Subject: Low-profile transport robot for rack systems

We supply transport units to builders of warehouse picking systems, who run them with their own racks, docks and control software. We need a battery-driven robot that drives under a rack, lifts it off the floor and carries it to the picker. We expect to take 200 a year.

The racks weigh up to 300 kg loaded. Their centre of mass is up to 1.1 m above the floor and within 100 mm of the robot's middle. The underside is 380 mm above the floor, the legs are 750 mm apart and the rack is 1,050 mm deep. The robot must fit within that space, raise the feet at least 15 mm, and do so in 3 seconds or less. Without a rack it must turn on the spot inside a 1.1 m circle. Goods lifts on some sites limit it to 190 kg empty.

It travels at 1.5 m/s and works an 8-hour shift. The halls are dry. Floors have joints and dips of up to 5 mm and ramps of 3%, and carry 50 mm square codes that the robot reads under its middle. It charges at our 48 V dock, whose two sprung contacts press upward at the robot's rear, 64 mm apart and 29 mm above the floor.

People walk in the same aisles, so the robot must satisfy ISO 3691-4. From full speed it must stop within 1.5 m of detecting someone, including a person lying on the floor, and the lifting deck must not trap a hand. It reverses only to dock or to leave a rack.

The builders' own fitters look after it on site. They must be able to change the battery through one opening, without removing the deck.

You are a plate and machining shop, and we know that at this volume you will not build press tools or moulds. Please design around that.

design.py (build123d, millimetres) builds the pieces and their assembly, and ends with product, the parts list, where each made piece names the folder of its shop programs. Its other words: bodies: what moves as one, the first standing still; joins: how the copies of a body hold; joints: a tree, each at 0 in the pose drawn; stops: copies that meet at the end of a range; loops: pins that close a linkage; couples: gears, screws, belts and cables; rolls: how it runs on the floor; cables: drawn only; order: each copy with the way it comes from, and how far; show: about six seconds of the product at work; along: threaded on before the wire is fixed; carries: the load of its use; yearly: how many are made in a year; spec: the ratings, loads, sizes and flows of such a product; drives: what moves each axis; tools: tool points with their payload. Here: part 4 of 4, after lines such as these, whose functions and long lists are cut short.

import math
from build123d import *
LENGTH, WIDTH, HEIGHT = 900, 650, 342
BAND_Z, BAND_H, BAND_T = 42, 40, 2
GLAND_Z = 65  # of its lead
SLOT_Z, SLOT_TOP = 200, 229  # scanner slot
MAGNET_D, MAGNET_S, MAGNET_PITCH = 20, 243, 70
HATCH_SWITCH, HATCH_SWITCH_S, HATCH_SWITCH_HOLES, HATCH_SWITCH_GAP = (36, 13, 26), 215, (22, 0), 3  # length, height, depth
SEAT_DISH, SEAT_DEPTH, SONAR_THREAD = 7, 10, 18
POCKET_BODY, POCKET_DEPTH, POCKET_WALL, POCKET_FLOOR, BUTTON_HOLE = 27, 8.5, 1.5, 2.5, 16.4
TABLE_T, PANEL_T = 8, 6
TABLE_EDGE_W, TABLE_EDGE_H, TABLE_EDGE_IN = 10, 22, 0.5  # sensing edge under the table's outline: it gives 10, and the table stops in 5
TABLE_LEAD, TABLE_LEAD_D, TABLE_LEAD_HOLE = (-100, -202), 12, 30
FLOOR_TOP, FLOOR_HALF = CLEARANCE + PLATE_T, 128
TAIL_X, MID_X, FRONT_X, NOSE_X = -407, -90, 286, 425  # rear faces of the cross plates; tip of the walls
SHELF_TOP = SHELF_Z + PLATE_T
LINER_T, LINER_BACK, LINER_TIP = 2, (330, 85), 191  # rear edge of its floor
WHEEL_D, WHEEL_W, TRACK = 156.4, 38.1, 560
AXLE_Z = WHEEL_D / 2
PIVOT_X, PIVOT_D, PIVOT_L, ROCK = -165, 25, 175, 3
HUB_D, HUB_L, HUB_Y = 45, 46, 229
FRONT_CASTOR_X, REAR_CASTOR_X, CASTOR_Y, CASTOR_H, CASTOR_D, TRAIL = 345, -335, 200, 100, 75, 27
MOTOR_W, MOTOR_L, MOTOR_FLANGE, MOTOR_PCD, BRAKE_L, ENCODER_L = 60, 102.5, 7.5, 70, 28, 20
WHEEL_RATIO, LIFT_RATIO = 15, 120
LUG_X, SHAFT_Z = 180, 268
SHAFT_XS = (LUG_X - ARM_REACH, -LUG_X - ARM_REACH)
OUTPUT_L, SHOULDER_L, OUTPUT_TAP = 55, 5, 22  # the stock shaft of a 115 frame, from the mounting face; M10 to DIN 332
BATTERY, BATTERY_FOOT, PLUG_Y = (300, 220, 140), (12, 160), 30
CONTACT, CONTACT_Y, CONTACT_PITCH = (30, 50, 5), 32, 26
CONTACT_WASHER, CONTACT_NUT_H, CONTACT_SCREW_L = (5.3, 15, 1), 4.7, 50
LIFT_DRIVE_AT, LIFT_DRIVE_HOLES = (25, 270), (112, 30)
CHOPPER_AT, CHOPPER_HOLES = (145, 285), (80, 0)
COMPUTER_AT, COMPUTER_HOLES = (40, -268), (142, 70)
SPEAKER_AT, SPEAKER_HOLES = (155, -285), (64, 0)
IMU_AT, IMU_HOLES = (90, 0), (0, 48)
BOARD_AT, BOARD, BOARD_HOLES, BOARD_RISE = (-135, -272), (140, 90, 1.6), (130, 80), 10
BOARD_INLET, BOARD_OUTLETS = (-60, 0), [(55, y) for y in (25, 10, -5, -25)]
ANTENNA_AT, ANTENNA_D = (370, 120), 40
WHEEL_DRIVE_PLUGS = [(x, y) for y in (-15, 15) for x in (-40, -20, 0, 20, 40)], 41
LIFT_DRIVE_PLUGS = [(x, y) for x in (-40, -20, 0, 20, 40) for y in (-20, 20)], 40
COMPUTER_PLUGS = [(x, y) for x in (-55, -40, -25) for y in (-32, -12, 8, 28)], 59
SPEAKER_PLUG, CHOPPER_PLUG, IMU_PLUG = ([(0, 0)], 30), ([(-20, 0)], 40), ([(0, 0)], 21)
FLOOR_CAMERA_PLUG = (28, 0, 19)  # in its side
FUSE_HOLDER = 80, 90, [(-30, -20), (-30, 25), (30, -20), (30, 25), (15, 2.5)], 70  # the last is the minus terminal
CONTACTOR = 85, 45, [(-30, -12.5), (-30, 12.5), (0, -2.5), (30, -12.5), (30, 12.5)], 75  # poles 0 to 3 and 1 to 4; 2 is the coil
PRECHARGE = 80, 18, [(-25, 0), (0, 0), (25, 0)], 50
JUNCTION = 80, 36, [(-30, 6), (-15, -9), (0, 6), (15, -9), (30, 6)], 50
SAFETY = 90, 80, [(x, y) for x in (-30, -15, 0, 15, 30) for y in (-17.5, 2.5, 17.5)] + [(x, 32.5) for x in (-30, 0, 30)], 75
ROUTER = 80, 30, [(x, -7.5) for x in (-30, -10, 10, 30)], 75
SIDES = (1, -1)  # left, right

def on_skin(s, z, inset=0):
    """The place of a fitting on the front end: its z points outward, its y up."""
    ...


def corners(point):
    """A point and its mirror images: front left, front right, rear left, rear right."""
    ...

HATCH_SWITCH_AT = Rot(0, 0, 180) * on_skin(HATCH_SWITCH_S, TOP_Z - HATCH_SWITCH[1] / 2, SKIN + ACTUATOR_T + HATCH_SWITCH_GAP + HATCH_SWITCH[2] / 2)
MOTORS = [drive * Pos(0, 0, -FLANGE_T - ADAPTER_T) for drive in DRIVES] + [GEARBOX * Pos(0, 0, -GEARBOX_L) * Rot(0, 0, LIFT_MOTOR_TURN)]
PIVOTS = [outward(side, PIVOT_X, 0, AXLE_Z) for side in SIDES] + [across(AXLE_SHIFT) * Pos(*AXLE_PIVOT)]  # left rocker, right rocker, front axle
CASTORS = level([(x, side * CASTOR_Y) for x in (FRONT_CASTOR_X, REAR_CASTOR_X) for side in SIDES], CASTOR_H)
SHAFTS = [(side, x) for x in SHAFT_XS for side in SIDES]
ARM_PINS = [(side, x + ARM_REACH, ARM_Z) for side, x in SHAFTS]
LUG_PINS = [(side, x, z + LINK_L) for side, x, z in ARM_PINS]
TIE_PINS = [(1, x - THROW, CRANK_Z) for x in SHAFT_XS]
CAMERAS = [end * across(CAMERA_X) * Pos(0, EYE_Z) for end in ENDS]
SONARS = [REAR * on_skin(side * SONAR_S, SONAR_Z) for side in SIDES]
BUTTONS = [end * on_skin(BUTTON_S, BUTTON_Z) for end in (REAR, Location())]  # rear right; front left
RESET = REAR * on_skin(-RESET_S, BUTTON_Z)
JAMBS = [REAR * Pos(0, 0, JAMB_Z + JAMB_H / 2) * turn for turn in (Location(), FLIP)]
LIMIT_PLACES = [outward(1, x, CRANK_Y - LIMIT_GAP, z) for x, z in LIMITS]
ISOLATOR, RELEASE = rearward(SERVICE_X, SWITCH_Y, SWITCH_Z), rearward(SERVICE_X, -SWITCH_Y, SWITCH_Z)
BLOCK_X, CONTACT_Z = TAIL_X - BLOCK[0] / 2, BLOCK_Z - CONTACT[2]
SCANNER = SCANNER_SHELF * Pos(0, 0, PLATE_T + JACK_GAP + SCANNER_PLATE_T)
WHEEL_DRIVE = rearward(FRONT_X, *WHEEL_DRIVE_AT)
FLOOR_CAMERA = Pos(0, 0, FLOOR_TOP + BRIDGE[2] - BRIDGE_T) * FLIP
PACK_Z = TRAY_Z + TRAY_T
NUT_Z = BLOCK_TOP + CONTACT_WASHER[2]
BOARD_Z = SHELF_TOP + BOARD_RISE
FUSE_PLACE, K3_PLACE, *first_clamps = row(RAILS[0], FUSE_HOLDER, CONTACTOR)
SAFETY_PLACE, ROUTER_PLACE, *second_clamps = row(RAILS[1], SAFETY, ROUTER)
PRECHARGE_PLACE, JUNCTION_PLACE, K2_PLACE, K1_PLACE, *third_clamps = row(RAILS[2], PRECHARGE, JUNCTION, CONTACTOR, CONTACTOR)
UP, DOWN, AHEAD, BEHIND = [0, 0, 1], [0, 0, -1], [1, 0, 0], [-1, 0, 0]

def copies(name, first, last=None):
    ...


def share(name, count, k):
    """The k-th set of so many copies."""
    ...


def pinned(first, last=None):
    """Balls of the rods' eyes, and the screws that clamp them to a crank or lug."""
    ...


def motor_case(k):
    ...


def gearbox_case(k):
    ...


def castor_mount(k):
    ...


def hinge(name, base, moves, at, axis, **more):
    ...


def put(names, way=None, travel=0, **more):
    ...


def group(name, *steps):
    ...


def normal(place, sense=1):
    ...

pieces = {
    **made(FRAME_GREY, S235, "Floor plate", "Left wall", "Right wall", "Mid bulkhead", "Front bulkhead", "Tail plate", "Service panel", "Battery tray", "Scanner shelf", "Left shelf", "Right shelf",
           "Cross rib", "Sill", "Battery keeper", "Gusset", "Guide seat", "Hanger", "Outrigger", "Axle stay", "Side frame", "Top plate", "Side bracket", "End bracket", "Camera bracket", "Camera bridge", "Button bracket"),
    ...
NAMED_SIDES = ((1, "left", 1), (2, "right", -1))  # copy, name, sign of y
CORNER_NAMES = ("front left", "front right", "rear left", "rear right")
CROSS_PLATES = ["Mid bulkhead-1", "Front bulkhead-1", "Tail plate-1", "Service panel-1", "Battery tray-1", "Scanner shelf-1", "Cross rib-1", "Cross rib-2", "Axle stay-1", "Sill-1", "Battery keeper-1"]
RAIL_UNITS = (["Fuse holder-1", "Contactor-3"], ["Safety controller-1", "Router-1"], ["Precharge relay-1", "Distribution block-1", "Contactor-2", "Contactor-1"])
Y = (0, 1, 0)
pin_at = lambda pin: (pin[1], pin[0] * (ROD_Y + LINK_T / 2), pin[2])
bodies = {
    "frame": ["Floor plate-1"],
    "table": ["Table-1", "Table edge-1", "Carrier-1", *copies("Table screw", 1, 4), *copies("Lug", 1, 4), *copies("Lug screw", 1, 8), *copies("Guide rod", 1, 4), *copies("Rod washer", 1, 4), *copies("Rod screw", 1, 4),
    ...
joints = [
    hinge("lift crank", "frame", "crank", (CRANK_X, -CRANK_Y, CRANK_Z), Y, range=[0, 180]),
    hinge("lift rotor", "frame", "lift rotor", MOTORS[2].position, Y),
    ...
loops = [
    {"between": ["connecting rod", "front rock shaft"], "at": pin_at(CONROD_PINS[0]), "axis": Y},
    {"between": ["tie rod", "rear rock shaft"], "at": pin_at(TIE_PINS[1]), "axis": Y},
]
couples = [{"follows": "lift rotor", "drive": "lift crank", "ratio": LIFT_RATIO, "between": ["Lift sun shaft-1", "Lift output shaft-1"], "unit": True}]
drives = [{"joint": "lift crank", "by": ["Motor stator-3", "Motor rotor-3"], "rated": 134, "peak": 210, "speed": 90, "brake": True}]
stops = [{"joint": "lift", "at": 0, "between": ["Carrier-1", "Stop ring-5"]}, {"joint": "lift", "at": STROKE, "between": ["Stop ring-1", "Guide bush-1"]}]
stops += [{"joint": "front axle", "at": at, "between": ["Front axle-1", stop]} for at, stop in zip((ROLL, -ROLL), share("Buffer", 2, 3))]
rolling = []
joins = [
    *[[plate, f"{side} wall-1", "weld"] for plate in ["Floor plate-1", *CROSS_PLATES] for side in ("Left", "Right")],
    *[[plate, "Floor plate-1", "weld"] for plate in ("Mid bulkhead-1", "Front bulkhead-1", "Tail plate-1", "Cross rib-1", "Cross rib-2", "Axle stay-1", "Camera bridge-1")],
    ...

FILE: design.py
for k, end in enumerate(("front", "rear"), 1):
    rod_pins = pinned(2 * k - 1, 2 * k) + pinned(8 + k) + pinned(11) * (k == 1)
    bodies[f"{end} rock shaft"] = [f"Rock shaft-{k}", *rod_pins, *share("Bell crank", 2, k), *share("Shaft ball", 2, k), *copies("Crank washer", 2 * k, 2 * k + 1), *copies("Crank screw", 2 * k, 2 * k + 1)]
    joints.append(hinge(f"{end} rock shaft", "frame", f"{end} rock shaft", (SHAFT_XS[k - 1], 0, SHAFT_Z), (0, -1, 0)))
joints.append(hinge("tie rod", "front rock shaft", "tie rod", pin_at(TIE_PINS[0]), Y))

for k, name, side in NAMED_SIDES:
    wall_plate, shelf = f"{name.title()} wall-1", f"{name.title()} shelf-1"
    bodies[f"{name} rocker"] = [f"Rocker plate-{k}", f"Rocker hub-{k}", *share("Pivot bush", 2, k), *castor_mount(k + 2), *gearbox_case(k), *motor_case(k),
                                *share("Flange screw", 4, k), *share("Motor screw", 4, k), f"Gearbox cap-{k}"]
    bodies[f"{name} wheel"] = [f"Wheel hub-{k}", f"Wheel rim-{k}", f"Tyre-{k}", *share("Wheel screw", 6, k)]
    bodies[f"{name} rotor"] = [f"Motor rotor-{k}", f"Wheel sun shaft-{k}", f"Wheel clamp screw-{k}"]
    joints += [
        hinge(f"{name} rocker", "frame", f"{name} rocker", (PIVOT_X, side * (HUB_Y + HUB_L / 2), AXLE_Z), Y, range=[-ROCK, ROCK], holds_by="load"),
        hinge(f"{name} wheel", f"{name} rocker", f"{name} wheel", (0, side * TRACK / 2, AXLE_Z), Y),
        hinge(f"{name} rotor", f"{name} rocker", f"{name} rotor", MOTORS[k - 1].position, Y),
    ]
    couples.append({"follows": f"{name} rotor", "drive": f"{name} wheel", "ratio": WHEEL_RATIO, "between": [f"Wheel sun shaft-{k}", f"Wheel hub-{k}"], "unit": True})
    drives.append({"joint": f"{name} wheel", "by": [f"Motor stator-{k}", f"Motor rotor-{k}"], "rated": 17, "peak": 51, "speed": 1100, "brake": True})
    stops += [{"joint": f"{name} rocker", "at": at, "between": [f"Rocker plate-{k}", stop]} for at, stop in zip((ROCK, -ROCK), share("Buffer", 2, k))]
    rolling.append([f"{name} wheel", f"Tyre-{k}"])
    joins += [
        *[[part, wall_plate, "weld"] for part in (shelf, f"Gusset-{k + 4}")],
        [f"Gusset-{k + 4}", shelf, "weld"],
        *[[f"{part}-{k}", shelf, "weld"] for part in ("Hanger", "Side frame")],
        *[[web, part, "weld"] for web in share("Outrigger", 2, k) for part in (wall_plate, shelf, f"Hanger-{k}", "Floor plate-1")],
        *[[part, f"Rocker plate-{k}", "weld"] for part in (f"Castor seat-{k + 2}", f"Rocker hub-{k}")],
        *[[web, part, "weld"] for web in share("Gusset", 2, k) for part in (shelf, f"Side frame-{k}")],
        [f"Side band-{k}", f"Side cover-{k}", "glue"],
        *[[f"{part}-{k}", "Rear cover-1", "weld"] for part in ("Jamb", "Skirt return")],
        *[[disc, f"Jamb-{k}", "glue"] for disc in share("Magnet", 2, k)],
        [f"Antenna-{k}", "Liner roof-1", "glue"],
    ]

for k, name in enumerate(CORNER_NAMES, 1):
    x, y, _ = CASTORS[k - 1].position
    end, side = name.split()
    bodies[f"{name} fork"], bodies[f"{name} castor"] = [f"Castor fork-{k}"], share("Castor wheel", 2, k)
    bodies[f"{name} link"] = [f"Link-{k}", f"Pin bush-{k}", f"Pin bush-{k + 4}"]
    joints += [
        hinge(f"{name} swivel", "front axle" if end == "front" else f"{side} rocker", f"{name} fork", (x, y, CASTOR_H - 14), UP),
        hinge(f"{name} castor", f"{name} fork", f"{name} castor", (x - TRAIL, y, CASTOR_D / 2), Y),
        hinge(f"{name} link", f"{end} rock shaft", f"{name} link", pin_at(ARM_PINS[k - 1]), Y),
    ]
    loops.append({"between": [f"{name} link", "table"], "at": pin_at(LUG_PINS[k - 1]), "axis": Y})
    rolling.append([f"{name} castor", f"Castor wheel-{2 * k}"])


def castor_steps(k):
    return [put([f"Castor plate-{k}", f"Castor fork-{k}", *share("Castor wheel", 2, k)], DOWN, 90), put(share("Castor screw", 4, k), DOWN, 20)]


def rocker_group(k, name, side):
    out, inward = [0, side, 0], [0, -side, 0]
    return group(
        f"{name} rocker",
        put(f"Rocker plate-{k}"), put(f"Rocker hub-{k}", out, 40), put(f"Castor seat-{k + 2}", DOWN, 20),
        put(f"Pivot bush-{2 * k - 1}", inward, 25), put(f"Pivot bush-{2 * k}", out, 25),
        put([*gearbox_case(k), f"Wheel hub-{k}", f"Wheel sun shaft-{k}", f"Wheel clamp screw-{k}"], inward, 60), put(share("Flange screw", 4, k), inward, 30),
        put([*motor_case(k), f"Motor rotor-{k}"], inward, 40), put(share("Motor screw", 4, k), inward, 170), put(f"Gearbox cap-{k}", AHEAD, 12),
        put([f"Wheel rim-{k}", f"Tyre-{k}"], out, 45), put(share("Wheel screw", 6, k), out, 30),
        *castor_steps(k + 2),
    )


def each_side(name, travel, first=1):
    """Steps for a left copy and the right one that follows it."""
    return [put(f"{name}-{first + k - 1}", [0, side, 0], travel) for k, _, side in NAMED_SIDES]


def rod_steps(body, side, pins, screwed):
    """Presses the bearings into a rod, and screws it on by some of them."""
    pressed = [put([f"Pin bush-{k}", f"Pin ball-{k}"], RIGHT, 20) for k in pins]
    return [group(body, put(bodies[body][0]), *pressed), put(f"@{body}", [0, side, 0], 30), put([f"Pin screw-{k}" for k in screwed], [0, side, 0], 40)]


def boss_steps(k, side):
    out = [0, side, 0]
    return [group(f"boss {k}", put(f"Shaft boss-{k}"), put([f"Shaft bush-{k}", f"Shaft ball-{k}"], out, 25)), put(f"@boss {k}", out, 20), put(share("Boss screw", 4, k), out, 15)]


def pivot_steps(k):
    """The shaft is pushed in from outside with its washer and outer circlip on; the inner circlip goes on in the bay."""
    out, inward = normal(PIVOTS[k - 1]), normal(PIVOTS[k - 1], -1)
    return [group(f"pivot {k}", put(f"Pivot shaft-{k}"), put(f"Thrust washer-{k}", out, 12), put(f"Circlip-{2 * k}", out, 10)),
            put(f"@pivot {k}", out, PIVOT_L + 5), put(f"Circlip-{2 * k - 1}", inward, 10)]


def button_steps(pocket, kind, k, place, *nut_way):
    return [put(f"Button pocket-{pocket}", normal(place), 15), put([f"{kind} button body-{k}", f"{kind} button head-{k}"], normal(place), 50),
            put(f"{kind} button nut-{k}", path=[normal(place, -35), *nut_way])]


def guide_steps(k):
    """The rod goes up through its bush, which sets it, and is then screwed to the carrier."""
    ring_on = group(f"rod {k}", put(f"Guide rod-{k}"), put(f"End washer-{k}", DOWN, 10), put(f"End screw-{k}", DOWN, 20), put(f"Stop ring-{k}", UP, 90))
    return [ring_on, put(f"@rod {k}", DOWN, 30), put(f"Rod washer-{k}", UP, 15), put(f"Rod screw-{k}", UP, 40)]


LEFT, RIGHT = [0, 1, 0], [0, -1, 0]
order = [
    group(
        "frame",
        put("Left wall-1"), *[put(plate, RIGHT, 10) for plate in CROSS_PLATES], put("Right wall-1", RIGHT, 10),
        put("Left shelf-1", LEFT, 10), put("Right shelf-1", RIGHT, 10),
        put(copies("Hanger", 1, 2), DOWN, 10), put(copies("Outrigger", 1, 4), DOWN, 150), *each_side("Side frame", 10),
        put(copies("Gusset", 1, 6), DOWN, 150),
        put("Floor plate-1", DOWN, 10), put("Camera bridge-1", UP, 290),
    ),
    put("@frame"),
    put(copies("Grommet", 1, 5), LEFT, 12), put(copies("Grommet", 6, 9), RIGHT, 12), put("Grommet-10", AHEAD, 12),
    put(copies("Buffer", 1, 6), DOWN, 15), put(copies("Buffer nut", 1, 6), UP, 10), put(copies("Buffer", 7, 8), UP, 15), put(copies("Buffer nut", 7, 8), DOWN, 10),
    put(copies("Post", 1, 4), UP, 20), put(copies("Post screw", 1, 4), DOWN, 20),
    put("Wheel drive-1", path=[[-10, 0, 0], [0, 0, 210]]), put(copies("Unit screw", 1, 4), BEHIND, 45),
    put("Floor camera-1", DOWN, 130), put(copies("Unit screw", 5, 6), DOWN, 130), put("Inertial unit-1", UP, 290), put(copies("Unit screw", 7, 8), UP, 12),
    put(["Lift gearbox-1", "Lift output shaft-1", "Lift sun shaft-1", "Lift clamp screw-1"], path=[[0, OUTPUT_L + 7, 0], [0, 0, 180]]),
    put(copies("Gearbox screw", 1, 3), RIGHT, 230), put("Gearbox screw-4", path=[[0, -40, 0], [0, 0, -150]]),
    # running gear
    *[step for k, name, side in NAMED_SIDES for step in (rocker_group(k, name, side), put(f"@{name} rocker", DOWN, 160), *pivot_steps(k))],
    group("front axle", put("Front axle-1"), put("Rocker hub-3", AHEAD, 45), put(copies("Castor seat", 1, 2), DOWN, 30), put("Pivot bush-5", BEHIND, 25), put("Pivot bush-6", AHEAD, 25),
          *castor_steps(1), *castor_steps(2)),
    put("@front axle", AHEAD, 180), *pivot_steps(3),
    *[step for k, _, side in NAMED_SIDES for step in (put(f"Bay duct-{k}", UP, 220), put(share("Duct screw", 2, 3 + k), [0, -side, 0], 45))],
    # the lift's drive
    put([*motor_case(3), "Motor rotor-3"], path=[[0, 40, 0], [0, 0, 10], [0, 120, 0], [0, 0, 150]]), put(share("Motor screw", 4, 3), path=[[0, 175, 0], [0, 0, 160]]), put("Gearbox cap-3", UP, 12),
    put("Crank-1", RIGHT, OUTPUT_L), put("Crank washer-1", RIGHT, 10), put("Crank screw-1", RIGHT, 25),
    put(copies("Limit switch", 1, 2), path=[[0, -20, 0], [0, 0, 120]]), put(copies("Limit switch nut", 1, 2), path=[[0, -35, 0], [0, 0, 120]]), put(copies("Limit switch nut", 3, 4), LEFT, 15),
    *[step for k, (side, _) in enumerate(SHAFTS, 1) for step in boss_steps(k, side)],
    put(copies("Rock shaft", 1, 2), LEFT, 310),
    *[step for first in (1, 3) for step in each_side("Bell crank", 22, first) + each_side("Crank washer", 10, first + 1) + each_side("Crank screw", 25, first + 1)],
    *rod_steps("tie rod", 1, (9, 10), (9, 10)), *rod_steps("connecting rod", -1, (11, 12), (11, 12)),
    # electrics
    put(copies("Shelf duct", 1, 2), UP, 20), put(copies("Duct screw", 1, 6), UP, 45),
    put(["Lift drive-1", "Brake chopper-1", "Computer-1", "Speaker-1"], UP, 60), put(copies("Unit screw", 9, 20), UP, 12),
    put(copies("Board standoff", 1, 4), UP, 10), put("Power board-1", UP, 20), put(copies("Board screw", 1, 4), UP, 10),
    put(copies("Rail", 1, 3), UP, 20), put(copies("Rail screw", 1, 6), UP, 10),
    *[put(name, UP, 80) for units in RAIL_UNITS for name in units], put(copies("End clamp", 1, 6), UP, 80),
    group("charge block", put("Charge block-1"), put(copies("Contact sleeve", 1, 4), UP, 35), put(copies("Charge contact", 1, 2), DOWN, 10), put(copies("Contact screw", 1, 4), DOWN, 55),
          put(copies("Contact washer", 1, 4), UP, 15), put(copies("Contact nut", 1, 4), UP, 15), put(copies("Contact nut", 5, 8), UP, 10)),
    put("@charge block", BEHIND, 50), put(copies("Block washer", 1, 2), BEHIND, 10), put(copies("Block screw", 1, 2), BEHIND, 50),
    put(["Battery-1", "Battery plug-1"], BEHIND, 340), put(copies("Battery screw", 1, 2), UP, 12),
    put(["Isolator-1", "Isolator knob-1"], BEHIND, 20), put(copies("Isolator screw", 1, 2), BEHIND, 12),
    put("Brake release switch-1", BEHIND, 50), put("Release switch nut-1", AHEAD, 50),
    group("scanner", put("Scanner plate-1"), put("Laser scanner-1", normal(SCANNER), 20), put(copies("Scanner screw", 1, 4), normal(SCANNER, -1), 15),
          put(copies("Set screw", 1, 4), normal(SCANNER), 12)),
    put("@scanner", UP, 40), put(copies("Scanner plate screw", 1, 4), normal(SCANNER), 15), put(copies("Liner standoff", 1, 4), UP, 10),
    group("liner", put("Liner floor-1"), put("Liner wall-1", UP, 10), put("Liner roof-1", UP, 10), put(copies("Window bracket", 1, 2), UP, 10)),
    put("@liner", UP, 110), put(copies("Liner screw", 1, 4), UP, 45), put(copies("Antenna", 1, 2), UP, 10),
    group(
        "carrier",
        put("Carrier-1"), put(copies("Lug", 1, 4), DOWN, 15), put(copies("Lug screw", 1, 8), UP, 35),
        *[step for k, name in enumerate(CORNER_NAMES, 1) for step in rod_steps(f"{name} link", ARM_PINS[k - 1][0], (k, k + 4), [k + 4])],
    ),
    group(
        "top",
        put("Top plate-1"), put(copies("Side bracket", 1, 2) + copies("End bracket", 1, 4), UP, 10), put(copies("Camera bracket", 1, 2) + copies("Guide seat", 1, 4) + ["Button bracket-1"], DOWN, 10),
        put(copies("End rim", 1, 2) + copies("Side rim", 1, 2), UP, 40), put(copies("Rim screw", 1, 12), DOWN, 12),
        put(copies("Guide bush", 1, 4), DOWN, 20), put(copies("Panel dowel", 1, 2), UP, 10), put("Hatch switch-1", DOWN, 20), put(copies("Hatch switch screw", 1, 2), DOWN, 20),
        *[step for k, way, back in ((1, AHEAD, BEHIND), (2, BEHIND, AHEAD)) for step in (put(f"Stereo camera-{k}", way, 20), put(share("Camera screw", 2, k), back, 12))],
        put(copies("Stop ring", 5, 8), UP, 10), put("@carrier", UP, 130), *[step for k in range(1, 5) for step in guide_steps(k)],
    ),
    put("@top", UP, 110), put(copies("Post screw", 5, 8), UP, 20),
    *each_side("Pin screw", 200), *each_side("Pin screw", 200, 3),
    group("table", put("Table-1"), put("Table edge-1", DOWN, 10)),
    put("@table", UP, 40), put(copies("End panel", 1, 2) + copies("Side panel", 1, 2), UP, 20), put(copies("Table screw", 1, 4) + copies("Panel screw", 1, 6), UP, 25),
    # covers
    group("front cover", put("Front cover-1"), put("Front band-1", AHEAD, 170), put("Safety edge-1", AHEAD, 120)),
    put("@front cover", AHEAD, 170), put("Front window-1", AHEAD, 170), put(copies("Front screw", 1, 5), LEFT, 12), put(copies("Front screw", 6, 10), RIGHT, 12),
    *button_steps(2, "Stop", 2, BUTTONS[1], [-90, 40, 0], [0, 60, 0]),  # its nut goes in through the open side
    *[step for k, name, side in NAMED_SIDES for step in (
        group(f"{name} cover", put(f"Side cover-{k}"), put(f"Side band-{k}", [0, side, 0], 10)), put(f"@{name} cover", [0, side, 0], 20), put(share("Side screw", 10, k), [0, side, 0], 12))],
    group(
        "rear cover",
        put("Rear cover-1"), put(copies("Jamb", 1, 2) + copies("Skirt return", 1, 2), AHEAD, 20), put("Rear band-1", BEHIND, 170),
        *[step for k, sonar_place in enumerate(SONARS, 1) for step in (
            put(share("Magnet", 2, k), normal(JAMBS[k - 1] * on_skin(MAGNET_S, 0), -1), 10),
            put(f"Sonar seat-{k}", normal(sonar_place, -1), 15), put(f"Ultrasonic sensor-{k}", normal(sonar_place), 30), put(f"Sensor nut-{k}", normal(sonar_place, -1), 20))],
        *button_steps(1, "Stop", 1, BUTTONS[0]), *button_steps(3, "Reset", 1, RESET),
    ),
    put("@rear cover", BEHIND, 170), put(copies("Rear screw", 1, 4), RIGHT, 12), put(copies("Rear screw", 5, 8), LEFT, 12),
    group("hatch", put("Hatch-1"), put("Bezel-1", BEHIND, 10), put(["Finger cup-1", "Hatch actuator-1"], AHEAD, 10)),
    put("@hatch", BEHIND, 60),
]


# ---------------------------------------------------------------- Harness
BEND = 3.3  # radius, in cable diameters
POWER, PLUS, MINUS, CONTROL, SAFE, DATA, MOTOR_LEAD, FEEDBACK = (f"{colour} rubber" for colour in ("black", "red", "black", "grey", "yellow", "blue", "orange", "green"))


def cable(d, finish, *way, starts_on="frame"):
    """A cable laid round the corners of its way. What it starts on carries it to the end of its first bend."""
    way = [Vector(p) for p in way]
    legs = [(b - a).normalized() for a, b in zip(way, way[1:])]
    points = [(starts_on, way[0], legs[0])]
    for k, (corner, before, after) in enumerate(zip(way[1:], legs, legs[1:])):
        turn, inward = math.radians(before.get_angle(after)), (after - before * before.dot(after)).normalized()
        centre = corner + (inward - before * math.tan(turn / 2)) * BEND * d
        steps = math.ceil(turn / 0.6)
        for a in (turn * n / steps for n in range(steps + 1)):
            at = centre + (before * math.sin(a) - inward * math.cos(a)) * BEND * d
            if min((at - points[-1][1]).length, (at - way[-1]).length) > 1.5:
                points.append(("frame" if k else starts_on, at, before * math.cos(a) + inward * math.sin(a)))
    points.append(("frame", way[-1], legs[-1]))
    return {"d": d, "finish": finish, "through": [[body, [round(v, 2) for v in at], [round(v, 4) for v in along]] for body, at, along in points]}


def spots(place, points, z):
    return [tuple((place * Pos(x, y, z)).position) for x, y in points]


def spot(place, x, y, z):
    return spots(place, [(x, y)], z)[0]


wheel_drive, lift_drive, computer = spots(WHEEL_DRIVE, *WHEEL_DRIVE_PLUGS), spots(Pos(*LIFT_DRIVE_AT, SHELF_TOP), *LIFT_DRIVE_PLUGS), spots(Pos(*COMPUTER_AT, SHELF_TOP), *COMPUTER_PLUGS)

fuses, safety, router, precharge, junction = (
    spots(place, *unit[2:]) for place, unit in ((FUSE_PLACE, FUSE_HOLDER), (SAFETY_PLACE, SAFETY), (ROUTER_PLACE, ROUTER), (PRECHARGE_PLACE, PRECHARGE), (JUNCTION_PLACE, JUNCTION)))
k1, k2, k3 = (spots(place, *CONTACTOR[2:]) for place in (K1_PLACE, K2_PLACE, K3_PLACE))
[inlet], outlets = spots(Pos(*BOARD_AT, BOARD_Z), [BOARD_INLET], 11.8), spots(Pos(*BOARD_AT, BOARD_Z), BOARD_OUTLETS, 9.3)
[speaker], [chopper], [inertial_unit] = spots(Pos(*SPEAKER_AT, SHELF_TOP), *SPEAKER_PLUG), spots(Pos(*CHOPPER_AT, SHELF_TOP), *CHOPPER_PLUG), spots(Pos(*IMU_AT, FLOOR_TOP), *IMU_PLUG)
floor_camera = spot(FLOOR_CAMERA, *FLOOR_CAMERA_PLUG)
battery = [(MID_X - BATTERY[0] - 12, PLUG_Y + side * 20, PACK_Z + BATTERY[2] / 2 + 10) for side in SIDES]
isolator, release = [spot(ISOLATOR, -15, -21, 25), spot(ISOLATOR, -22, 13, 25)], spot(RELEASE, 0, 0, -45)
dock = [(BLOCK_X, side * (CONTACT_Y + CONTACT_PITCH / 2 + 2.5), NUT_Z + CONTACT_NUT_H) for side in SIDES]
scanner = spots(SCANNER, [(-61, side * 5) for side in SIDES], 18)
cameras = [spot(place, -45 * end, 0, 14) for place, end in zip(CAMERAS, SIDES)]
antennas = [(x - ANTENNA_D / 2, y, SLOT_TOP + LINER_T + 4) for x, y in corners(ANTENNA_AT)[:2]]
sonars, stop_buttons = [spot(place, 0, 0, -SEAT_DISH - 19) for place in SONARS], [spot(place, 0, 0, -POCKET_DEPTH - 26) for place in BUTTONS]
limits, safety_edge = [spot(place, 0, 0, -43) for place in LIMIT_PLACES], spot(on_skin(0, GLAND_Z, -BAND_T - 1), 0, 0, -13)
reset, hatch_switch, table_edge = spot(RESET, 0, 0, -POCKET_DEPTH - 33), spot(HATCH_SWITCH_AT, 0, 0, -HATCH_SWITCH[2] / 2), (*TABLE_LEAD, HEIGHT - TABLE_T - TABLE_EDGE_H)
# each motor's power gland, signal gland, brake plug and encoder plug
left_motor, right_motor, lift_motor = (
    [spot(place, 45, 9 * up, -86.5), spot(place, 45, -9 * up, -86.5), spot(place, 35, 0, -MOTOR_L - 20), spot(place, 30, 0, -MOTOR_L - BRAKE_L - 10)] for place, up in zip(MOTORS, (-1, 1, 1)))

# Rails
#   48 V, 40 A: battery > isolator > slow 40 A fuse > contactors K1 and K2 in series > distribution block > wheel drive, lift drive and brake chopper, in silicone pairs of 10, 6 and 4 mm2.
#     K1 and K2 each break a pair's plus core, from terminal 1 to 4; its minus core runs through.
#     Each motor takes 10 A, and 30 A for seconds; the lift only runs at a standstill. The drives chop the brakes' 24 V from this rail.
#     K1 closes first, and the precharge relay fills the drives through 22 ohm (2.5 A) before K2 closes. The chopper holds the rail at 57 V when the pack takes no charge.
#   48 V, 40 A: contact + > K3 terminal 0 to 3 > 50 A fuse, and contact - > K3 terminal 1 to 4 > minus terminal; both on through the isolator to the battery.
#     The contacts are dead until docked, and the open isolator cuts the pack off from the dock too.
#   48 V, 6 A: fuse holder > power board J1.
#   24 V, 1.4 A of 1.67: power board J2 safety controller (and through it coils, the drives' logic, buttons, key and hatch switches, edges), J3 scanner, J4 router.
#   12 V, 3 A of 3.33: power board J5 > computer, which gives 5 V to the cameras and the inertial unit, and feeds the ultrasonic sensors and the speaker.
# Drivers and inputs
#   Wheel motors, their Hall sensors, first encoders and brakes: wheel drive. Second encoders: safety controller.
#   Lift motor, its Hall sensors, brake, both limit switches and the absolute encoder, which knows the crank's angle after a power loss: lift drive.
#   Both drives and the pack's BMS hang on the computer's CAN bus. At 10% charge the robot docks; a flat pack is woken through its own socket, behind the hatch.
#   Scanner: two-channel input of the safety controller. The motors brake at 1.2 m/s2 on a ramp that it watches, then safe torque off and the brakes hold; K1 and K2 stay closed.
#     The slot keeps the beam over 200 beside the robot and close before it. From rest the robot therefore creeps its first 0.2 m at 0.1 m/s, from which the safety edge stops it in 5 mm.
#   Stop buttons, safety edge, hatch switch, or a ramp that is missed: it drops K1, K2 and both drives' safe torque off at once, and the brakes close.
#     Nothing moves again until the hatch is on and the reset button is pressed.
#   Table's edge: an input of the safety controller, which takes the lift's torque off and closes its brake. The table, at 51 mm/s at most, stops in 5 mm, and may then only rise.
#   Key switch: two inputs of the safety controller. It holds K1 and K2 open and feeds the wheel brakes for pushing by hand, until a stop button is struck or the wheels pass 0.5 m/s.
#   Backward, only to dock or leave a rack, the safety controller allows 0.3 m/s; the rear camera and the ultrasonic sensors watch the way.
#     The computer orders it only while the lower limit switch shows the table down.
#   The table moves only while the scanner's field and the rear sensors are clear, and the speaker warns of it.
# Between ducts and grommets the runs are bundled with ties, which are not drawn
cables = [
    cable(10, POWER, battery[0], (-400, 95, 175), isolator[0]),  # battery to isolator
    cable(10, POWER, isolator[1], (-400, 125, 285), (-360, 165, 285), (-310, 165, 285), fuses[2]),  # isolator to fuses
    cable(8, POWER, fuses[3], (-310, 210, 300), (-220, 300, 300), (-78, 300, 300), k1[1]),  # 40 A fuse to K1
    cable(8, POWER, k1[4], (-78, 240, 275), (-123, 300, 275), k2[1]),  # K1 to K2
    cable(8, POWER, k2[4], (-123, 240, 295), (-125, 300, 295), (-170, 300, 250), junction[0]),  # K2 to distribution block
    cable(4, POWER, k1[4], (-78, 240, 260), (-105, 265, 260), (-205, 265, 260), (-203, 295, 230), precharge[0]),  # K1 to precharge relay
    cable(4, POWER, precharge[2], (-203, 245, 230), (-185, 245, 250), (-185, 285, 250), junction[1]),  # precharge relay to distribution block
    cable(8, POWER, junction[4], (-170, 240, 250), (-125, 195, 250), (-70, 195, 195), (235, 195, 195), (235, 90, 195), (195, 50, 195), (195, 0, 165), wheel_drive[7]),  # on to wheel drive
    cable(7, POWER, junction[2], (-170, 270, 235), (-150, 270, 255), (-130, 290, 255), (-50, 290, 255), (-15, 290, 220), lift_drive[1]),  # on to lift drive
    cable(6, POWER, junction[3], (-185, 255, 245), (95, 255, 245), (125, 285, 245), chopper),  # on to brake chopper
    cable(6, POWER, fuses[0], (-370, 165, 250), (-370, 145, 270), (-305, 80, 270), (-305, -220, 270), (-260, -265, 270), (-195, -272, 205), inlet),  # 6 A fuse to power board
    cable(7, PLUS, dock[0], (-424, 150, 70), (-425, 150, 270), (-370, 205, 270), (-370, 240, 270), k3[0]),  # charge contact + to the first pole of K3
    cable(7, MINUS, dock[1], (-424, -165, 70), (-425, -165, 260), (-425, -125, 300), (-425, 160, 300), (-395, 215, 285), (-370, 265, 270), k3[1]),  # charge contact - to the second pole of K3
    cable(7, PLUS, k3[3], (-310, 240, 272), (-370, 210, 272), fuses[1]),  # first pole of K3 to 50 A fuse
    cable(7, MINUS, k3[4], (-310, 265, 285), (-325, 187.5, 285), fuses[4]),  # second pole of K3 to minus terminal
    cable(5, CONTROL, outlets[0], (-80, -247, 217), (-110, -208, 217), (-135, -208, 195), (-270, -210, 195), (-270, -210, 265), (-310, -210, 265), safety[2]),  # J2 to safety controller
    cable(5, CONTROL, outlets[1], (-80, -262, 215), (-80, -195, 215), (-45, -195, 180), (225, -195, 180), (225, -170, 205), (225, -110, 205), (250, -82, 190), (305, -82, 190), (305, -5, 176), scanner[0]),  # J3 to scanner
    cable(4, CONTROL, outlets[2], (-80, -277, 210), (-155, -265, 275), (-255, -265, 275), (-285, -240, 275), (-310, -240, 275), router[0]),  # J4 to router
    cable(6, CONTROL, outlets[3], (-80, -297, 200), (-80, -275, 222), (-45, -270, 255), (-15, -300, 255), computer[0]),  # J5 to computer
    cable(8, MOTOR_LEAD, left_motor[0], (80, 143.5, 87), (80, 40, 85), (130, 20, 135), wheel_drive[1], starts_on="left rocker"),  # left motor
    cable(6, FEEDBACK, left_motor[1], (70, 143.5, 69), (70, 40, 70), (110, 40, 70), (175, 40, 135), wheel_drive[0], starts_on="left rocker"),  # left Hall sensors and first encoder
    cable(4, CONTROL, left_motor[2], (60, 107.5, 78), (60, 40, 80), (145, 40, 165), wheel_drive[5], starts_on="left rocker"),  # left brake
    cable(5, FEEDBACK, left_motor[3], (50, 89.5, 78), (50, 90, 155), (80, 90, 155), (125, 90, 110), (225, 90, 110), (225, -10, 210), (225, -175, 210), (225, -200, 185), (-270, -200, 185), (-270, -240, 225), (-310, -240, 265), (-310, -195, 265), safety[1], starts_on="left rocker"),  # left second encoder
    cable(8, MOTOR_LEAD, right_motor[0], (80, -143.5, 87), (80, -40, 85), (130, -20, 135), wheel_drive[3], starts_on="right rocker"),  # right motor
    cable(6, FEEDBACK, right_motor[1], (70, -143.5, 69), (70, -40, 70), (110, -40, 70), (175, -40, 135), wheel_drive[4], starts_on="right rocker"),  # right Hall sensors and first encoder
    cable(4, CONTROL, right_motor[2], (60, -107.5, 78), (60, -40, 80), (145, -40, 165), wheel_drive[9], starts_on="right rocker"),  # right brake
    cable(5, FEEDBACK, right_motor[3], (50, -89.5, 78), (50, -90, 155), (80, -90, 155), (115, -90, 120), (225, -90, 120), (225, -90, 200), (225, -155, 200), (225, -175, 180), (225, -205, 180), (-270, -205, 180), (-270, -245, 220), (-325, -245, 275), (-325, -195, 275), safety[4], starts_on="right rocker"),  # right second encoder
    cable(8, MOTOR_LEAD, lift_motor[0], (-31, 82, 275), (0, 80, 305), (45, 80, 305), (45, 115, 270), (45, 205, 270), (45, 250, 225), lift_drive[6]),  # lift motor
    cable(6, FEEDBACK, lift_motor[1], (-13, 82, 260), (5, 80, 280), (35, 80, 280), (55, 100, 280), (55, 160, 280), (25, 190, 280), (25, 250, 220), lift_drive[4]),  # lift Hall sensors
    cable(4, CONTROL, lift_motor[2], (-22, 118, 255), (-20, 225, 255), (5, 250, 255), lift_drive[2]),  # lift brake
    cable(5, FEEDBACK, lift_motor[3], (-22, 136, 255), (10, 165, 255), (-15, 190, 255), (-15, 215, 255), (-15, 250, 220), lift_drive[0]),  # lift encoder
    cable(4, CONTROL, limits[0], (76, 70, 208), (75, 70, 235), (75, 100, 265), (60, 115, 265), (60, 230, 265), (45, 245, 265), (45, 290, 220), lift_drive[7]),  # lower limit of the lift
    cable(4, CONTROL, limits[1], (183, 70, 209), (225, 70, 210), (225, 185, 210), (225, 205, 190), (85, 205, 190), (85, 240, 225), (85, 270, 225), (65, 290, 225), lift_drive[9]),  # upper limit of the lift
    cable(4, SAFE, release, (-315, -80, 272), (-315, -110, 270), (-345, -110, 270), (-370, -135, 270), (-370, -175, 270), safety[12]),  # key switch
    cable(4, SAFE, safety[0], (-310, -175, 285), (-290, -155, 285), (-290, 120, 285), (-290, 135, 300), (-290, 220, 300), (-240, 270, 300), (-140, 270, 300), (-93, 270, 255), k1[2]),  # coil and mirror contact of K1
    cable(4, SAFE, safety[3], (-325, -175, 265), (-300, -150, 265), (-300, 190, 265), (-220, 270, 265), (-138, 270, 265), k2[2]),  # coil and mirror contact of K2
    cable(4, SAFE, safety[9], (-355, -175, 260), (-355, -150, 260), (-340, -135, 260), (-340, -95, 300), (-340, 95, 300), (-340, 135, 260), (-340, 250, 260), k3[2]),  # coil and mirror contact of K3
    cable(4, SAFE, safety[6], (-340, -175, 280), (-300, -135, 280), (-300, 225, 280), (-255, 270, 280), (-203, 270, 230), precharge[1]),  # coil of the precharge relay
    cable(5, SAFE, stop_buttons[0], (-340, -245, 285), (-340, -210, 285), safety[8]),  # rear stop button
    cable(5, SAFE, stop_buttons[1], (340, 240, 286), (340, -175, 286), (255, -260, 293), (-290, -260, 293), (-340, -225, 275), safety[16]),  # front stop button
    cable(4, SAFE, reset, (-330, 255, 286), (-345, 225, 265), (-345, 135, 265), (-345, 100, 300), (-345, -100, 300), (-345, -135, 265), (-345, -170, 265), (-370, -195, 265), safety[13]),  # reset button and its lamp
    cable(4, SAFE, hatch_switch, (-360, -197, 300), (-360, -225, 280), (-370, -225, 262), safety[17]),  # hatch switch
    cable(4, SAFE, table_edge, (*TABLE_LEAD, 230), (-260, -250, 262), (-310, -225, 275), safety[15], starts_on="table"),  # table's edge: the long leg swings with the stroke
    cable(4, SAFE, safety_edge, (420, 0, 65), (420, -25, 65), (433, -40, 65), (433, -125, 125), (430, -125, 175), (395, -160, 175), (395, -195, 175), (-280, -195, 175), (-280, -195, 275), (-325, -195, 275), (-340, -195, 260), safety[7]),  # safety edge
    cable(5, SAFE, scanner[1], (300, 5, 176), (300, -88, 180), (255, -88, 180), (230, -110, 200), (230, -185, 200), (230, -210, 175), (-280, -210, 175), (-280, -210, 225), (-280, -235, 250), (-300, -235, 270), (-325, -210, 270), safety[5]),  # scanner's safety outputs and data
    cable(5, SAFE, safety[11], (-355, -210, 270), (-315, -170, 270), (-290, -170, 245), (-290, -190, 225), (-240, -190, 175), (235, -190, 175), (235, -145, 175), (235, -115, 205), (235, -85, 185), (205, -55, 150), (205, 0, 135), wheel_drive[2]),  # logic supply, safe torque off and brake release, wheels
    cable(5, SAFE, safety[10], (-355, -195, 285), (-295, -135, 285), (-295, 125, 285), (-295, 205, 205), (-20, 205, 205), (-20, 230, 230), (-20, 265, 230), (5, 290, 230), lift_drive[3]),  # logic supply and safe torque off, lift
    cable(5, DATA, safety[14], (-370, -210, 300), (-320, -260, 300), (-75, -260, 300), (-15, -260, 240), computer[2]),  # safety controller to computer
    cable(5, DATA, router[1], (-330, -240, 275), (-255, -315, 275), (-15, -315, 275), (-15, -280, 240), computer[1]),  # router to computer
    cable(4, DATA, battery[1], (-402, -30, 175), (-400, -55, 200), (-400, -110, 200), (-375, -135, 212), (-290, -135, 250), (-290, -200, 200), (-15, -200, 200), (-15, -200, 245), (-15, -240, 245), computer[3]),  # CAN from the pack's BMS
    cable(5, DATA, computer[11], (15, -240, 250), (15, -200, 250), (70, -200, 195), (240, -200, 195), (240, -90, 195), (212, -60, 185), (212, -20, 165), wheel_drive[8]),  # CAN to wheel drive
    cable(5, DATA, wheel_drive[6], (215, 20, 165), (215, 55, 180), (245, 85, 200), (245, 185, 200), (220, 210, 200), (95, 210, 200), (65, 210, 230), (65, 250, 230), lift_drive[8]),  # CAN on to lift drive
    cable(4, DATA, cameras[0], (425, -55, 263), (425, -90, 300), (255, -260, 300), (15, -260, 300), computer[10]),  # front camera
    cable(4, DATA, cameras[1], (-425, -60, 263), (-390, -60, 300), (-390, -120, 300), (-270, -240, 300), (0, -240, 300), computer[7]),  # rear camera
    cable(4, DATA, floor_camera, (45, 0, 120), (45, -30, 120), (125, -110, 120), (245, -110, 120), (245, -110, 205), (245, -170, 205), (220, -195, 205), (60, -195, 205), (60, -235, 245), (15, -280, 245), computer[9]),  # floor camera
    cable(4, DATA, inertial_unit, (90, 0, 75), (90, -40, 115), (155, -105, 115), (245, -105, 115), (245, -105, 210), (245, -185, 210), (245, -205, 190), (55, -205, 190), (55, -205, 245), (0, -260, 245), computer[6]),  # inertial unit
    cable(4, CONTROL, sonars[0], (-380, -206, 123), (-380, -205, 150), (-400, -205, 170), (-400, -205, 225), (-375, -205, 250), (-305, -205, 250), (-255, -205, 200), (-40, -205, 200), (-40, -260, 255), (0, -300, 255), computer[4]),  # right ultrasonic sensor
    cable(4, CONTROL, sonars[1], (-380, 206, 125), (-380, 195, 150), (-425, 140, 145), (-425, 115, 90), (-425, -140, 90), (-425, -140, 160), (-375, -140, 215), (-290, -140, 255), (-290, -200, 205), (-30, -200, 205), (-30, -250, 255), (0, -280, 255), computer[5]),  # left ultrasonic sensor
    cable(4, CONTROL, speaker, (155, -285, 210), (120, -285, 245), (105, -300, 245), (15, -300, 245), computer[8]),  # speaker
    cable(3, POWER, antennas[0], (345, 120, 235), (280, 55, 235), (280, 35, 215), (280, -75, 215), (225, -130, 215), (225, -190, 215), (190, -190, 180), (-235, -190, 180), (-315, -190, 260), (-350, -190, 260), (-350, -240, 260), router[2]),  # left antenna
    cable(3, POWER, antennas[1], (345, -120, 235), (300, -165, 235), (260, -165, 235), (260, -210, 190), (-240, -210, 190), (-285, -255, 190), (-285, -255, 260), (-355, -255, 260), (-370, -240, 260), router[3]),  # right antenna
]

product = {
    "name": "Warehouse transport robot",
    "yearly": 200,
    "pieces": pieces,
    "bodies": bodies,
    "joins": joins,
    "joints": joints,
    "loops": loops,
    "couples": couples,
    "stops": stops,
    "drives": drives,
    "rolls": {"along": AHEAD, "wheels": rolling},
    "tools": [{"on": "Table-1", "at": [0, 0, HEIGHT], "payload_kg": 300}],
    "carries": [{"on": ["Table-1"], "newtons": 2950}],
    "cables": cables,
    "order": order,
    "show": [
        {"move": {"lift crank": 180}, "seconds": 2},
        {"move": {"roll": 500}, "seconds": 1.2},
        {"move": {"lift crank": 0}, "seconds": 2},
        {"move": {"roll": 0}, "seconds": 3},
    ],
    "spec": {
        "size": [None, WIDTH + 2 * BAND_T, HEIGHT],
        "grams": 172000,
        "volts": 48,
        "run_hours": 8,
    },
}
